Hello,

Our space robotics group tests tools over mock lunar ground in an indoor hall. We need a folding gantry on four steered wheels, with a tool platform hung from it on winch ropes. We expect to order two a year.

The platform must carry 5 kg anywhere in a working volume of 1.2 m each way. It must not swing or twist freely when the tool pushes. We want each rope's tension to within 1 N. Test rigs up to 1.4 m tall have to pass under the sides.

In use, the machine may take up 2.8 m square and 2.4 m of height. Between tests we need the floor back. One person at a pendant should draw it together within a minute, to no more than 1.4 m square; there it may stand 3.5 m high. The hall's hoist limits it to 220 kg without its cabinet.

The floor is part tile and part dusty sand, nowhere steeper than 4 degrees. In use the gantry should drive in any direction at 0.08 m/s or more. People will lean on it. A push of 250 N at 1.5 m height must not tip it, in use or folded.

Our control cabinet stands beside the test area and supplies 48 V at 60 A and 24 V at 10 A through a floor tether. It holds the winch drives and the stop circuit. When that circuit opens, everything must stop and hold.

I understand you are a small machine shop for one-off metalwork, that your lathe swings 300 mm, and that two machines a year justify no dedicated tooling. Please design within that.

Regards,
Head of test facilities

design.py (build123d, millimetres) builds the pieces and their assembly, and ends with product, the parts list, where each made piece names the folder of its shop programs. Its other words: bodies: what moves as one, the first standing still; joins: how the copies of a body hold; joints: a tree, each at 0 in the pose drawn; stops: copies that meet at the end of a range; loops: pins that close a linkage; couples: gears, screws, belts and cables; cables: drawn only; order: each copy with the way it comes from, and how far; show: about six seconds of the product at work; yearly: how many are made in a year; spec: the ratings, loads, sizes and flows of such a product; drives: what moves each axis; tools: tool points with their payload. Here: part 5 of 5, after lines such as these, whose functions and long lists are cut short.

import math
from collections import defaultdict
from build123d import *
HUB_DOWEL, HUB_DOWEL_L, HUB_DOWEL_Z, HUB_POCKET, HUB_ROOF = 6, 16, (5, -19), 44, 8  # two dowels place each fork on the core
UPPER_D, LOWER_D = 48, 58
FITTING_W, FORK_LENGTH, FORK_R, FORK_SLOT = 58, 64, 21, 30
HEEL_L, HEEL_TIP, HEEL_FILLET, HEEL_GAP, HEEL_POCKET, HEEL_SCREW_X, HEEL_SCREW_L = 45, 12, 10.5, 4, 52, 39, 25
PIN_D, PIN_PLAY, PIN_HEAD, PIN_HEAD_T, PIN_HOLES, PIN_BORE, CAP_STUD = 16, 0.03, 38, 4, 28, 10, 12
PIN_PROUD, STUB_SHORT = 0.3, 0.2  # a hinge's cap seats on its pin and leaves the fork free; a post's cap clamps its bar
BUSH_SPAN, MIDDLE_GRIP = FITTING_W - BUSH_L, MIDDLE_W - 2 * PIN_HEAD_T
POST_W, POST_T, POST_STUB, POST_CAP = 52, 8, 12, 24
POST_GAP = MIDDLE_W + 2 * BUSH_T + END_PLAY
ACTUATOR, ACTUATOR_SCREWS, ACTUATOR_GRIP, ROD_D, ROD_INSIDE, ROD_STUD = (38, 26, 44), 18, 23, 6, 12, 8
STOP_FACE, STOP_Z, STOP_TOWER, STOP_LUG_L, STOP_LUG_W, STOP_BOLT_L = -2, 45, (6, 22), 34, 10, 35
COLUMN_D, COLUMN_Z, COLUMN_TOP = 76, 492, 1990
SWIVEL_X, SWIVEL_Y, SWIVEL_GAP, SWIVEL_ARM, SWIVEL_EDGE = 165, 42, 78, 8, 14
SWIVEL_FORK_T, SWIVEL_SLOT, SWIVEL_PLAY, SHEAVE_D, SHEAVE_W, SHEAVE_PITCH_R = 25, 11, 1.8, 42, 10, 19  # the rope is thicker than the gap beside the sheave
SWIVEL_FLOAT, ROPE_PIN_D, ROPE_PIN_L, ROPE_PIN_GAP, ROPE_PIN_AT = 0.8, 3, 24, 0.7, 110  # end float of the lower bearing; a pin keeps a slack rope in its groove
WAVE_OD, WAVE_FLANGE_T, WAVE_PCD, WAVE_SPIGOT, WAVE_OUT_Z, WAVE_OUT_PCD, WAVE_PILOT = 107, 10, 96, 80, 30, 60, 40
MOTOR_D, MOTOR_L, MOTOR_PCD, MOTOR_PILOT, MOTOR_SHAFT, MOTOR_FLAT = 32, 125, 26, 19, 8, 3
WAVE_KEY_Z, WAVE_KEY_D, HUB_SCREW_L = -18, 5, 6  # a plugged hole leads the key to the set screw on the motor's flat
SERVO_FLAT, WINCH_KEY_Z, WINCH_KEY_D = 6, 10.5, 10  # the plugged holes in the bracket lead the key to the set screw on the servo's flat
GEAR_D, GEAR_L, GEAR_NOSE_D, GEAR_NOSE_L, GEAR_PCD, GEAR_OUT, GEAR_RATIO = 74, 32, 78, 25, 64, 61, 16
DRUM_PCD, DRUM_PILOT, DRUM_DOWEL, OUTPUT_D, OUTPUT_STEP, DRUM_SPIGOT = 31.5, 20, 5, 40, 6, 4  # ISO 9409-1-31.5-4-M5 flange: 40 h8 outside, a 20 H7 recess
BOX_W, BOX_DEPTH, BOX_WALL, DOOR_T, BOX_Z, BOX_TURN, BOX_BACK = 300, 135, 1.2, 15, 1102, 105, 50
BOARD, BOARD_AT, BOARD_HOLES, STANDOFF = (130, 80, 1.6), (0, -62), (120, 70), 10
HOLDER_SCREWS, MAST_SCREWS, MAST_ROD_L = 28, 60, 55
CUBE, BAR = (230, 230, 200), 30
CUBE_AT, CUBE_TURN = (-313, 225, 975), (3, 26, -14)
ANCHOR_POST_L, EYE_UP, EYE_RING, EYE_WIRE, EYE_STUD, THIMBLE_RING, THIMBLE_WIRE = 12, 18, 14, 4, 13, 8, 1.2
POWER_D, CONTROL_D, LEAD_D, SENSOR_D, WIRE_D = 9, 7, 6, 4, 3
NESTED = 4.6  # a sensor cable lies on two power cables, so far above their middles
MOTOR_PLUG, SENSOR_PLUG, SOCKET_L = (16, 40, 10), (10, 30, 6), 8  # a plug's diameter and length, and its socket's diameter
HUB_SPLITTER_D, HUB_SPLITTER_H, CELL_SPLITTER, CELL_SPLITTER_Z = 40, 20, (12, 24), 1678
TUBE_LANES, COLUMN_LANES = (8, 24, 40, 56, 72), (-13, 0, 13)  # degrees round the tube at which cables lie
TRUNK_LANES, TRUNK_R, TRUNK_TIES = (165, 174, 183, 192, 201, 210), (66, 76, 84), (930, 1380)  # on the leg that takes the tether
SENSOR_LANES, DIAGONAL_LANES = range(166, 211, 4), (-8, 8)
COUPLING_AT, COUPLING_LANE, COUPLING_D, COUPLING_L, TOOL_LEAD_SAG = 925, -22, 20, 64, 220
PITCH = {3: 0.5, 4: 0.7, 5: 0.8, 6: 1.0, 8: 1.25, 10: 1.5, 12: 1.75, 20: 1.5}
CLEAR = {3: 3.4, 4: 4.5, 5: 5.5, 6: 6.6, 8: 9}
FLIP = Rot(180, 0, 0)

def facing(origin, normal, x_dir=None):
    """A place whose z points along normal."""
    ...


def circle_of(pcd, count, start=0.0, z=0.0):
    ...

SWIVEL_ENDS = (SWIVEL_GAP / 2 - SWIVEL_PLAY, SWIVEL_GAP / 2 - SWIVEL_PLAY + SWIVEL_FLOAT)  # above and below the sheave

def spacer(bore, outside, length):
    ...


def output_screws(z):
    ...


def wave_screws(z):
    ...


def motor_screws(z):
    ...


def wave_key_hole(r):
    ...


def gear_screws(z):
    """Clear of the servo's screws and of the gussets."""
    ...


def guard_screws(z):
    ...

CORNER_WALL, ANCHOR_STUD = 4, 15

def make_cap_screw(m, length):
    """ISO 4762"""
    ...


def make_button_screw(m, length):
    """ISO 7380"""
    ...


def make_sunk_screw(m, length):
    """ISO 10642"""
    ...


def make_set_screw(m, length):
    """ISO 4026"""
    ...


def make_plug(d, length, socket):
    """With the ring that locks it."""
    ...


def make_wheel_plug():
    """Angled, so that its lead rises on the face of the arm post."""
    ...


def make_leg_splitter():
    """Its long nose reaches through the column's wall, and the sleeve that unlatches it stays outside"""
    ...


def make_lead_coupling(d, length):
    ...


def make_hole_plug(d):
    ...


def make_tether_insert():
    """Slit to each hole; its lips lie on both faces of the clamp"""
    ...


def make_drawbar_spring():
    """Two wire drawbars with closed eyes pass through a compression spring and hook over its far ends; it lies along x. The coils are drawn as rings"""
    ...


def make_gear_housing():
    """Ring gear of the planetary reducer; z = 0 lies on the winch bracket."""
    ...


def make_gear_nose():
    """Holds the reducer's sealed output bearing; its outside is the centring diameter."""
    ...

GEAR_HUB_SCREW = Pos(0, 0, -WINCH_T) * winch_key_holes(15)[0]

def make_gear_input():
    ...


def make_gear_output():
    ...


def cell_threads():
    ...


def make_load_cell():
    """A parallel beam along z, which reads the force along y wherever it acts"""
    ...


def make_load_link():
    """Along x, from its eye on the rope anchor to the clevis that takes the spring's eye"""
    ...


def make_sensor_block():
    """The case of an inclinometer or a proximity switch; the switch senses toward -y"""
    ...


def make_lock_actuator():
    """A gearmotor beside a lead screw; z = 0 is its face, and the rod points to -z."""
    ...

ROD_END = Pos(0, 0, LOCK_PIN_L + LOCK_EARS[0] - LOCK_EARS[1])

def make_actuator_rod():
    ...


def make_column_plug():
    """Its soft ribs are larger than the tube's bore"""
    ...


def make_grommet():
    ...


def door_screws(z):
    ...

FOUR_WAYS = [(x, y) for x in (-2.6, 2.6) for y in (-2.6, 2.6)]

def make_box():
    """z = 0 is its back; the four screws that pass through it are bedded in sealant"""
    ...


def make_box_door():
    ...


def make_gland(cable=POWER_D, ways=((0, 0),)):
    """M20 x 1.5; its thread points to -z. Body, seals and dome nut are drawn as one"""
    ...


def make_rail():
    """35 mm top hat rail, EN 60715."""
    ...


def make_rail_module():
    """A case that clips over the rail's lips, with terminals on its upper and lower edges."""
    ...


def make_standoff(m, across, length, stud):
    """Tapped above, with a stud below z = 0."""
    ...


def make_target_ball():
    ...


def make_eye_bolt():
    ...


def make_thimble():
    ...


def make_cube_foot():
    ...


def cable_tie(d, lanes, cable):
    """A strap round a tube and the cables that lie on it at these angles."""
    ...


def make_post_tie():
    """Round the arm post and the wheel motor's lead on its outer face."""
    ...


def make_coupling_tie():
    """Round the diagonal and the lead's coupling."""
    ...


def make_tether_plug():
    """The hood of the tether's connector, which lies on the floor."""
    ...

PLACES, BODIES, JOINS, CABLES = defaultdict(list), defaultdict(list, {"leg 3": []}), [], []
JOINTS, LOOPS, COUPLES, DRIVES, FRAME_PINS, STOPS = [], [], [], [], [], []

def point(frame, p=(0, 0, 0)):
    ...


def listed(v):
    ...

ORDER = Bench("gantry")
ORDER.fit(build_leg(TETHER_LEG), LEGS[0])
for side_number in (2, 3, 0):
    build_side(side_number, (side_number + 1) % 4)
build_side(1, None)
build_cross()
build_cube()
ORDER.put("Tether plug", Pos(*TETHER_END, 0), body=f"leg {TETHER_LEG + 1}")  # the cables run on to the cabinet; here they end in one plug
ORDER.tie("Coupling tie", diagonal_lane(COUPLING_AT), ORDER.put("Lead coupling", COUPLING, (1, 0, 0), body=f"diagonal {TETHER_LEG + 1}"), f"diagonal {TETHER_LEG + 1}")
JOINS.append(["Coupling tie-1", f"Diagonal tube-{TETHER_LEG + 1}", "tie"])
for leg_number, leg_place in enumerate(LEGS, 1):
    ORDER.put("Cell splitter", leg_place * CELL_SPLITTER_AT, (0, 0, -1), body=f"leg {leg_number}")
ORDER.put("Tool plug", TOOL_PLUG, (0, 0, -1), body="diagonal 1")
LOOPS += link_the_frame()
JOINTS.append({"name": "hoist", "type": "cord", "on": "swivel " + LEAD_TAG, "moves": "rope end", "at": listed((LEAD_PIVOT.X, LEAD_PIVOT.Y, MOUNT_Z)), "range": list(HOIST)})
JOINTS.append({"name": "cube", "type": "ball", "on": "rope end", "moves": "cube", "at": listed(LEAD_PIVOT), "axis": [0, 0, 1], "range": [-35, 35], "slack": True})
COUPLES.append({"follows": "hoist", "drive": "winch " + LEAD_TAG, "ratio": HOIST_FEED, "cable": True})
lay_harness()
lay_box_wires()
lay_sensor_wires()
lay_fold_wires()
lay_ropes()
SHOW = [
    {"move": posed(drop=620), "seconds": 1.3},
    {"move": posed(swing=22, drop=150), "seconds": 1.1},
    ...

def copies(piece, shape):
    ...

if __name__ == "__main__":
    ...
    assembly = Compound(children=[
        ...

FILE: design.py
        *copies("Tool plug", make_plug(*MOTOR_PLUG)),  # Tool plug
        *copies("Sensor plug", make_plug(*SENSOR_PLUG)),  # Sensor plug
        *copies("Wheel plug", make_wheel_plug()),  # Wheel plug
        *copies("Leg splitter", make_leg_splitter()),  # Leg splitter
        *copies("Hub splitter", spacer(CLEAR[5], HUB_SPLITTER_D, HUB_SPLITTER_H)),  # Hub splitter
        *copies("Cell splitter", make_lead_coupling(*CELL_SPLITTER)),  # Cell splitter
        *copies("Lead coupling", make_lead_coupling(COUPLING_D, COUPLING_L)),  # Lead coupling
        *copies("Gear housing", make_gear_housing()),  # Gear housing
        *copies("Gear nose", make_gear_nose()),  # Gear nose
        *copies("Gear input", make_gear_input()),  # Gear input
        *copies("Gear output", make_gear_output()),  # Gear output
        *copies("Load cell", make_load_cell()),  # Load cell
        *copies("Load link", make_load_link()),  # Load link
        *copies("Fold sensor", make_sensor_block()),  # Fold sensor
        *copies("End switch", make_sensor_block()),  # End switch
        *copies("Tilt sensor", make_sensor_block()),  # Tilt sensor
        *copies("Lock actuator", make_lock_actuator()),  # Lock actuator
        *copies("Actuator rod", make_actuator_rod()),  # Actuator rod
        *copies("Column plug", make_column_plug()),  # Column plug
        *copies("Grommet", make_grommet()),  # Grommet
        *copies("Hole plug 5", make_hole_plug(WAVE_KEY_D)),  # Hole plug 5
        *copies("Hole plug 10", make_hole_plug(WINCH_KEY_D)),  # Hole plug 10
        *copies("Tether insert", make_tether_insert()),  # Tether insert
        *copies("Box", make_box()),  # Box
        *copies("Box door", make_box_door()),  # Box door
        *copies("Gland", make_gland()),  # Gland
        *copies("Three-way gland", make_gland(SENSOR_D, FOUR_WAYS[:3])),  # Three-way gland
        *copies("Four-way gland", make_gland(SENSOR_D, FOUR_WAYS)),  # Four-way gland
        *copies("Rail", make_rail()),  # Rail
        *copies("Bus coupler", make_rail_module()),  # Bus coupler
        *copies("Lock module", make_rail_module()),  # Lock module
        *copies("Fuse module", make_rail_module()),  # Fuse module
        *copies("Cell module", make_rail_module()),  # Cell module

        *copies("Standoff M3x10", make_standoff(3, 5.5, STANDOFF, 6)),  # Standoff M3x10
        *copies("Mast rod", make_standoff(6, 10, MAST_ROD_L, 0)),  # Mast rod
        *copies("Target ball", make_target_ball()),  # Target ball
        *copies("Eye bolt", make_eye_bolt()),  # Eye bolt
        *copies("Thimble", make_thimble()),  # Thimble
        *copies("Stow thimble", make_thimble()),  # Stow thimble
        *copies("Drawbar spring", make_drawbar_spring()),  # Drawbar spring
        *copies("Cube foot", make_cube_foot()),  # Cube foot
        *copies("Trunk tie", cable_tie(COLUMN_D, TRUNK_LANES, TRUNK_R[2] + (LEAD_D - COLUMN_D) / 2)),  # Trunk tie
        *copies("Tube tie", cable_tie(LOWER_D, TUBE_LANES, NESTED + (POWER_D + SENSOR_D) / 2)),  # Tube tie
        *copies("Column tie", cable_tie(COLUMN_D, [180 + lane for lane in COLUMN_LANES], POWER_D)),  # Column tie
        *copies("Wire tie", cable_tie(UPPER_D, DIAGONAL_LANES, CONTROL_D)),  # Wire tie
        *copies("Post tie", make_post_tie()),  # Post tie
        *copies("Coupling tie", make_coupling_tie()),  # Coupling tie
        *copies("Tether plug", make_tether_plug()),  # Tether plug
        *copies("Button screw M4x6", make_button_screw(4, 6)),  # Button screw M4x6
        *copies("Button screw M6x16", make_button_screw(6, 16)),  # Button screw M6x16
        *copies("Screw M3x6", make_cap_screw(3, 6)),  # Screw M3x6
        *copies("Screw M3x10", make_cap_screw(3, 10)),  # Screw M3x10
        *copies("Screw M3x30", make_cap_screw(3, 30)),  # Screw M3x30
        *copies("Screw M4x8", make_cap_screw(4, 8)),  # Screw M4x8
        *copies("Screw M4x12", make_cap_screw(4, 12)),  # Screw M4x12
        *copies("Screw M4x20", make_cap_screw(4, 20)),  # Screw M4x20
        *copies("Screw M4x60", make_cap_screw(4, 60)),  # Screw M4x60
        *copies("Screw M5x16", make_cap_screw(5, 16)),  # Screw M5x16
        *copies("Screw M5x20", make_cap_screw(5, 20)),  # Screw M5x20
        *copies("Screw M5x25", make_cap_screw(5, 25)),  # Screw M5x25
        *copies("Screw M5x30", make_cap_screw(5, 30)),  # Screw M5x30
        *copies("Screw M6x12", make_cap_screw(6, 12)),  # Screw M6x12
        *copies("Screw M6x20", make_cap_screw(6, 20)),  # Screw M6x20
        *copies("Screw M6x25", make_cap_screw(6, 25)),  # Screw M6x25
        *copies("Screw M6x30", make_cap_screw(6, 30)),  # Screw M6x30
        *copies("Screw M6x40", make_cap_screw(6, 40)),  # Screw M6x40
        *copies("Screw M6x60", make_cap_screw(6, 60)),  # Screw M6x60
        *copies("Screw M8x20", make_cap_screw(8, 20)),  # Screw M8x20
        *copies("Screw M8x25", make_cap_screw(8, 25)),  # Screw M8x25
        *copies("Screw M8x40", make_cap_screw(8, 40)),  # Screw M8x40
        *copies("Screw M8x80", make_cap_screw(8, 80)),  # Screw M8x80
        *copies("Set screw M4x6", make_set_screw(4, HUB_SCREW_L)),  # Set screw M4x6
        *copies("Set screw M10x25", make_set_screw(10, HEEL_SCREW_L)),  # Set screw M10x25
        *copies("Sunk screw M3x10", make_sunk_screw(3, 10)),  # Sunk screw M3x10
        *copies("Sunk screw M5x16", make_sunk_screw(5, 16)),  # Sunk screw M5x16
    ])

ALU, STEEL, STAINLESS = "aluminium 6061-T6", "steel C45", "stainless steel 303"
MADE = {
    (ALU, "aluminium"): """Upper fork, Lower fork, Upper middle fork, Lower middle fork, Upper eye, Lower eye, Long upper tube, Short upper tube, Long lower tube, Short lower tube,
        Diagonal tube, Post bar, Cable block, Collar, Lock bracket, Hub fork, Hub core, Column, Hinge block, Diagonal block, Cell mount, Head side, Head cover, Swivel bracket,
        Swivel fork, Exit sheave, Corner sheave, Exit spacer, Corner spacer, Outrigger, Keeper strip, Keeper post, Rim, Web, Cleat, Hub carrier, Motor bell, Leaf spacer, Root block,
        Arm post, Hub block, Steering housing, Deck, Column foot, Winch bracket, Stow plate, Stow carrier, Stow drum, Stow lid, Stow top, Box saddle, Box strap, Chassis,
        Mast foot, Mast plate, Cube corner, Anchor post, Heel block, Swivel spacer, Inner post bar, Cell housing, Tether plate, Tether clamp, Anchor block""",
    (ALU, "#8c8a80 anodised aluminium"): "Right hand drum, Left hand drum",
    ("acetal (POM)", "#8c8a80 plastic"): "Drum guard, Pressure roller",
    ("phosphor bronze", "bronze"): "Guide shoe",
    ("alloy steel 42CrMo4", "blackened steel"): "Lock pin",
    (ALU, "#202226 paint"): "Clamp plate, Ball holder",
    (ALU, "#b0286e paint"): "Rope anchor",
    ("aluminium 6063-T6", "aluminium"): "Cube rail, Cube post",
    (STEEL, "blackened steel"): "Column pin, Middle pin, Post pin, Pin cap, Post cap",
    (STAINLESS, "stainless steel"): "Swivel pin, Clevis bush",
    ("spring steel", "blackened steel"): "Long leaf, Short leaf",
    ("PETG", "#b0286e plastic"): "Sensor holder",
    ("FR4", "green plastic"): "Sensor board",
}
PIECES = {name: {"folder": name.lower().replace(" ", "_"), "material": material, "finish": finish}
          for (material, finish), names in MADE.items() for name in (n.strip() for n in names.split(","))}


def threads(m, places, depth, male=False):
    return [{"male": male, "d": m, "pitch": PITCH[m], "from": listed(at.position), "to": listed(point(at, (0, 0, -depth)))} for at in places]


def bought(name, material, finish, grams, *thread_lists):
    return {"bought": name, "material": material, "finish": finish, "grams": grams, **({"threads": sum(thread_lists, [])} if thread_lists else {})}


WAVE = "strain wave reducer, closed unit 25, 100 to 1, 67 N m, with crossed roller bearing, seals and a set screw hub"
MOTOR_FITTINGS = "with brake, absolute encoder and built-in fieldbus driver with safe torque off"
GEARMOTOR = "brushless servo motor 32 mm, 48 V 100 W, geared 4.8 to 1, 0.5 N m, " + MOTOR_FITTINGS
WHEEL_MOTOR, STEERING_MOTOR = GEARMOTOR + ", socket at the end", GEARMOTOR + ", socket at the side"
STOW_MOTOR = "brushless servo motor 45 mm, 48 V 200 W, geared 3.5 to 1, 0.6 N m, 26 mm bolt circle, " + MOTOR_FITTINGS
SERVO = "servo motor 60 mm, 48 V 200 W, 0.64 N m, with brake and multiturn encoder"
GEAR = "planetary reducer 74 mm, 16 to 1, 28 N m, flange output, set screw hub"
LOCK_ACTUATOR = "miniature linear actuator 24 V 5 W, gearmotor and self-locking lead screw, 200 N, 300 N stalled, 4 mm/s, stroke 20, with a switch at each end and a keyed socket"
PIECES |= {
    "Wave housing": bought(WAVE, "alloy steel", "grey steel", 850, threads(5, wave_screws(WAVE_FLANGE_T), WAVE_FLANGE_T)),
    "Wave output": bought(WAVE, "bearing steel", "bright steel", 520, threads(8, output_screws(WAVE_OUT_Z), 15)),
    "Wave generator": bought(WAVE, "alloy steel", "bright steel", 130, threads(4, [wave_key_hole(10)], 10 - MOTOR_FLAT)),
    "Wheel motor": bought(WHEEL_MOTOR, "steel", "black paint", 470, threads(3, motor_screws(0), 6)),
    "Wheel motor shaft": bought(WHEEL_MOTOR, "steel", "bright steel", 20),
    "Steering motor": bought(STEERING_MOTOR, "steel", "black paint", 470, threads(3, motor_screws(0), 6)),
    "Steering motor shaft": bought(STEERING_MOTOR, "steel", "bright steel", 20),
    "Stow motor": bought(STOW_MOTOR, "steel", "black paint", 1500, threads(3, motor_screws(0), 6)),
    "Stow motor shaft": bought(STOW_MOTOR, "steel", "bright steel", 20),
    "Servo": bought(SERVO, "aluminium", "black paint", 1200),
    "Servo shaft": bought(SERVO, "steel", "bright steel", 90),
    "Servo socket": bought(SERVO, "zinc", "black paint", 30),
    "Servo plug": bought("keyed hybrid servo plug, power, brake and feedback, 48 V 20 A", "brass", "nickel", 50),
    "Motor plug": bought("keyed hybrid plug, 8 poles, 48 V 12 A", "PA6", "black plastic", 18),
    "Wheel plug": bought("keyed hybrid plug, angled, 8 poles, 48 V 12 A", "PA6", "#d8cfae plastic", 25),
    "Leg splitter": bought("keyed hybrid splitter, one push-pull plug to two sockets, 8 poles, 48 V 12 A", "PA6", "black plastic", 40),
    "Sensor plug": bought("keyed M8 plug, 5 poles, 30 V 3 A", "PA6", "black plastic", 6),
    "Hub splitter": bought("moulded four-way splitter, 30 V 3 A", "PA6", "black plastic", 30),
    "Cell splitter": bought("moulded two-way splitter of a screened Y lead, 30 V 3 A", "PA6", "black plastic", 5),
    "Lead coupling": bought("keyed M12 plug and socket in line, 5 poles, 60 V 4 A", "PA6", "black plastic", 30),
    "Tool plug": bought("keyed M12 plug, 5 poles, 60 V 4 A", "PA6", "black plastic", 15),
    "Gear housing": bought(GEAR, "steel", "blackened steel", 480, threads(5, [FLIP * at for at in gear_screws(0)], 13)),
    "Gear nose": bought(GEAR, "aluminium", "chrome", 220, threads(3, guard_screws(GEAR_L + GEAR_NOSE_L), 9)),
    "Gear input": bought(GEAR, "steel", "bright steel", 80, threads(4, [GEAR_HUB_SCREW], 15 - SERVO_FLAT)),
    "Gear output": bought(GEAR, "steel", "bright steel", 320, threads(5, circle_of(DRUM_PCD, 4, 45, GEAR_OUT), 12)),
    "Load cell": bought("single-point load cell 1 kN, safe to 1.5 kN, 0.03 %, 5 V, end-mounted, with a keyed socket", "aluminium", "aluminium", 50, threads(5, cell_threads(), 11)),
    "Load link": bought("tension load link 1 kN, 0.1 %, eye and clevis, 24 V, with amplifier and keyed socket", "stainless steel", "stainless steel", 160),
    "Fold sensor": bought("inclinometer, one axis, 0 to 90 degrees, 24 V, with a keyed socket", "PBT", "black plastic", 15),
    "Tilt sensor": bought("inclinometer, two axes, 30 degrees each way, 24 V, with a keyed socket", "PBT", "black plastic", 15),
    "End switch": bought("inductive proximity switch, 8 mm on all metals, normally closed, 24 V, with a keyed socket", "PBT", "black plastic", 15),
    "Lock actuator": bought(LOCK_ACTUATOR, "aluminium", "black paint", 90),
    "Actuator rod": bought(LOCK_ACTUATOR, "steel", "bright steel", 8, threads(4, [ROD_END], ROD_STUD, male=True)),
    "Bush": bought("flanged composite bush 16 x 18 x 12, flange 24", "bronze", "grey steel", 6),
    "Guide bush": bought("wrapped composite bush 12 x 14 x 12", "bronze", "grey steel", 4),
    "Guide pin": bought("hardened and ground steel shaft 12 f7 x 80, chamfered", "hardened steel", "bright steel", 71),
    "Roller axle": bought("ground stainless shaft 8 h6 x 250, chamfered", "stainless steel", "stainless steel", 99),
    "Roller sleeve": bought("push-on EPDM foam sleeve for a 12 mm tube, 24 x 140", "foam", "grey rubber", 12),
    "Circlip": bought("bore circlip DIN 472 22 x 1, groove 23 x 1.1", "spring steel", "blackened steel", 1) | {"flexible": True},
    "Column plug": bought("ribbed rubber plug for a 71 mm bore", "rubber", "grey rubber", 22),
    "Grommet": bought("push-in grommet for a 22 mm hole, 15.5 mm bore", "rubber", "black rubber", 2),
    "Hole plug 5": bought("rubber plug for a 5 mm hole", "rubber", "black rubber", 0.2),
    "Hole plug 10": bought("rubber plug for a 10 mm hole", "rubber", "black rubber", 0.6),
    "Tether insert": bought("slit rubber cord grip for nine 9 mm cables", "rubber", "black rubber", 55),
    "Box": bought("steel enclosure 300 x 300 x 150, IP 55", "steel", "#cfcdc2 paint", 2400, threads(4, door_screws(BOX_DEPTH), 14)),
    "Box door": bought("enclosure door 300 x 300 with lock", "steel", "#cfcdc2 paint", 950),
    "Gland": bought("cable gland M20 x 1.5, cable 5 to 10 mm, nylon, IP68", "PA6", "black plastic", 13, threads(20, [Pos()], 8, male=True)),
    "Four-way gland": bought("cable gland M20 x 1.5, with an insert for four 4 mm cables, nylon, IP68", "PA6", "black plastic", 14, threads(20, [Pos()], 8, male=True)),
    "Three-way gland": bought("cable gland M20 x 1.5, with an insert for three 4 mm cables, nylon, IP68", "PA6", "black plastic", 14, threads(20, [Pos()], 8, male=True)),
    "Gland nut": bought("gland lock nut M20 x 1.5", "PA6", "black plastic", 2, threads(20, [Pos(0, 0, 6)], 6)),
    "Rail": bought("top hat rail 35 x 7.5, EN 60715", "steel", "zinc steel", 85),
    "Fuse module": bought("rail module with fused terminals for 48 V and 24 V, and terminals for fieldbus and safe torque off", "PC", "grey plastic", 130),
    "Lock module": bought("rail module 24 V with 16 switch inputs, and feed-through terminals for eight actuators", "PC", "grey plastic", 130),
    "Cell module": bought("rail module with four 24-bit bridge inputs, two analogue inputs, a switch input, and feed-through terminals for the sensors' supplies", "PC", "grey plastic", 130),
    "Bus coupler": bought("rail fieldbus coupler 24 V, with switched outputs", "PC", "green plastic", 130),
    "Standoff M3x10": bought("hexagon standoff M3 x 10, male and female", "brass", "nickel", 2, threads(3, [Pos(0, 0, STANDOFF)], 7), threads(3, [Pos()], 6, male=True)),
    "Mast rod": bought("hexagon standoff M6 x 55", "aluminium", "aluminium", 12, threads(6, [Pos(0, 0, MAST_ROD_L)], 13)),
    "Target ball": bought("hollow reference sphere 68, M6", "stainless steel", "chrome", 150, threads(6, [FLIP], 12)),
    "Eye bolt": bought("eye bolt M6, 75 kg, stainless A2", "stainless steel", "grey steel", 45, threads(6, [Pos()], EYE_STUD, male=True)),
    "Thimble": bought("rope thimble for 1.5 mm rope", "stainless steel", "bright steel", 2),
    "Stow thimble": bought("rope thimble for 2.5 mm rope", "stainless steel", "bright steel", 2),
    "Drawbar spring": bought("drawbar spring 40 x 200, wire 3, 0.65 N/mm, travel 120, 2 kN when shut", "stainless steel", "bright steel", 240),
    "Cube foot": bought("stick-on rubber bumper 20 x 10", "rubber", "black rubber", 3),
    "Tether plug": bought("keyed multi-pole connector, 48 V 100 A and 24 V 16 A, in its hood", "aluminium", "grey paint", 450),
    "Cross pin 55": bought("slotted spring pin ISO 8752 8 x 55, heavy duty, 42.76 kN", "spring steel", "blackened steel", 12),
    "Cross pin 65": bought("slotted spring pin ISO 8752 8 x 65, heavy duty, 42.76 kN", "spring steel", "blackened steel", 14),
    "Dowel": {"bought": "ISO2338 5x10"},
    "Rope pin": {"bought": f"ISO2338 {ROPE_PIN_D}x{ROPE_PIN_L}"},
    "Hub dowel": {"bought": f"ISO2338 {HUB_DOWEL}x{HUB_DOWEL_L}"},
    "Stop bolt": {"bought": f"ISO4017 M8x{STOP_BOLT_L}", "finish": "blackened steel"},
    "Nut M8": {"bought": "ISO4032 M8", "finish": "blackened steel"},
    "Lock nut M8": {"bought": "ISO10511 M8"},
    "Lock nut M5": {"bought": "ISO10511 M5"},
    "Lock nut M4": {"bought": "ISO10511 M4"},
}
PIECES |= {name: bought("black nylon cable tie, 4.8 wide, drawn round a tube and its cables", "pa66", "black plastic", 2) for name in PLACES if name.endswith(" tie")}
PIECES |= {name: {"bought": "BEARING " + name.split()[1]} for name in PLACES if name.startswith("Bearing")}
STANDARDS = {"Screw": "ISO4762", "Button screw": "ISO7380", "Sunk screw": "ISO10642", "Set screw": "ISO4026"}
PIECES |= {name: {"bought": f"{STANDARDS[kind]} {size}", "finish": "blackened steel"} for name in PLACES for kind, _, size in [name.rpartition(" ")] if kind in STANDARDS}
PIECES["Pin cap"]["threads"] = PIECES["Post cap"]["threads"] = threads(6, [Pos(0, 0, -2)], CAP_STUD - 2, male=True)
for pin, ends in {"Column pin": [FITTING_W + PIN_PROUD], "Middle pin": [MIDDLE_GRIP + PIN_PROUD], "Post pin": [POST_GAP / 2 + POST_T - STUB_SHORT] * 2}.items():
    PIECES[pin]["threads"] = threads(6, [turn * Pos(0, 0, end) for turn, end in zip((FLIP, Rot()), ends)], CAP_STUD + 2)
PIECES["Swivel pin"]["threads"] = threads(8, [Pos(0, 0, -SWIVEL_ARM - SWIVEL_PLAY - 2)], 8, male=True)
PIECES["Swivel fork"]["threads"] = threads(8, [turn * Pos(0, 0, end) for turn, end in zip((Rot(), FLIP), SWIVEL_ENDS)], 10)
PIECES["Anchor post"]["threads"] = threads(12, [Pos(0, 0, -2.5)], ANCHOR_STUD - 2.5, male=True)
PIECES["Cube corner"]["threads"] = threads(12, [facing(Vector(v) * BAR / 2, v) for v in ((1, 0, 0), (0, 1, 0), (0, 0, 1))], ANCHOR_STUD)

product = {
    "name": "Folding lunar gantry with a cable-hung platform",
    "yearly": 2,
    "pieces": PIECES,
    "bodies": dict(BODIES),
    "joins": JOINS,
    "joints": JOINTS,
    "loops": LOOPS,
    "stops": STOPS,
    "couples": COUPLES,
    "drives": DRIVES,
    "tools": [{"on": "Cube rail-1", "at": list(CUBE_AT), "payload_kg": 5}],
    # Supply. The cabinet is left out; all its leads end at the tether plug.
    #   48 V, 60 A, from the cabinet through its stop contactor: eight winch drives (5 A, 15 A peak, fused at 10 A each, held to 40 A in all) in the cabinet,
    #     and the box, fused at 20 A, whose modules fuse each leg and the stow motor at 10 A: folding, with stow winch and wheels at work, draws 13 A.
    #   24 V, 10 A, fused in the cabinet: 17 brakes (0.3 A each, switched by their drives), the drivers' logic, the rail modules and the sensor board (2 A, fused at 3 A).
    #   5 V, 0.5 A, from the sensor board: eight load cells. Each encoder takes its 5 V from its own drive.
    # Each winch servo, with its brake and encoder: an orange hybrid cable (1.5 mm2) of its own, from its drive to its keyed plug.
    # The box: the black cable (2.5 mm2 for 48 V, with 24 V, the fieldbus and the safe-torque-off pair), to the coupler's terminals, looped on to the modules.
    # Steering, wheel and stow motors have their drivers built in, so each needs eight cores: a pair each for 48 V, 24 V, fieldbus and safe torque off.
    #   One orange cable a leg (48 V in 1.5 mm2) plugs into the splitter on the steering motor; the grey lead (1 mm2) goes on from there to the wheel motor's plug.
    #   The green cable (1 mm2) plugs into the stow motor.
    # Load cells: a screened six-core Y lead from each head's two plugs to a cell module, which reads both bridges and passes on the sensor board's 5 V (J4 to J7).
    #   A cell reads its own rope's tension x (1 + the sine of its dip), to 0.3 N.
    # Lock actuators: a five-core cable to each side lock, and an eleven-core cable to the splitter on the hub. All end at the lock module, which reads both switches
    #   of each and passes on the 24 V that the sensor board's two relays switch and reverse (J2). They run only with the frame on its stops and the wheels' brakes off.
    #   The stow motor may only haul while all eight report drawn, and while the pendant's button is held.
    # Load link, fold sensor and end switch: a three-core cable each (24 V) to the second cell module; the tilt sensor's lead goes to the first.
    #   The wheels follow the fold sensor, paying out stops under 20 N in the rope, and the end switch stops the haul a degree before the collars meet.
    #   Unless all eight locks report shut, the wheels turn only to fold or spread; over 5 degrees of tilt the frame folds no further than a slope of 55.
    # No mains reaches the robot; the cables' screens bond its metal to the cabinet.
    # The stop buttons, on the cabinet and its pendant, open the contactor and the safe-torque-off pair: all brakes then fall in.
    "cables": CABLES,
    "order": ORDER.steps,
    "show": SHOW,
    "spec": {"grams": 165000, "volts": 48},
}
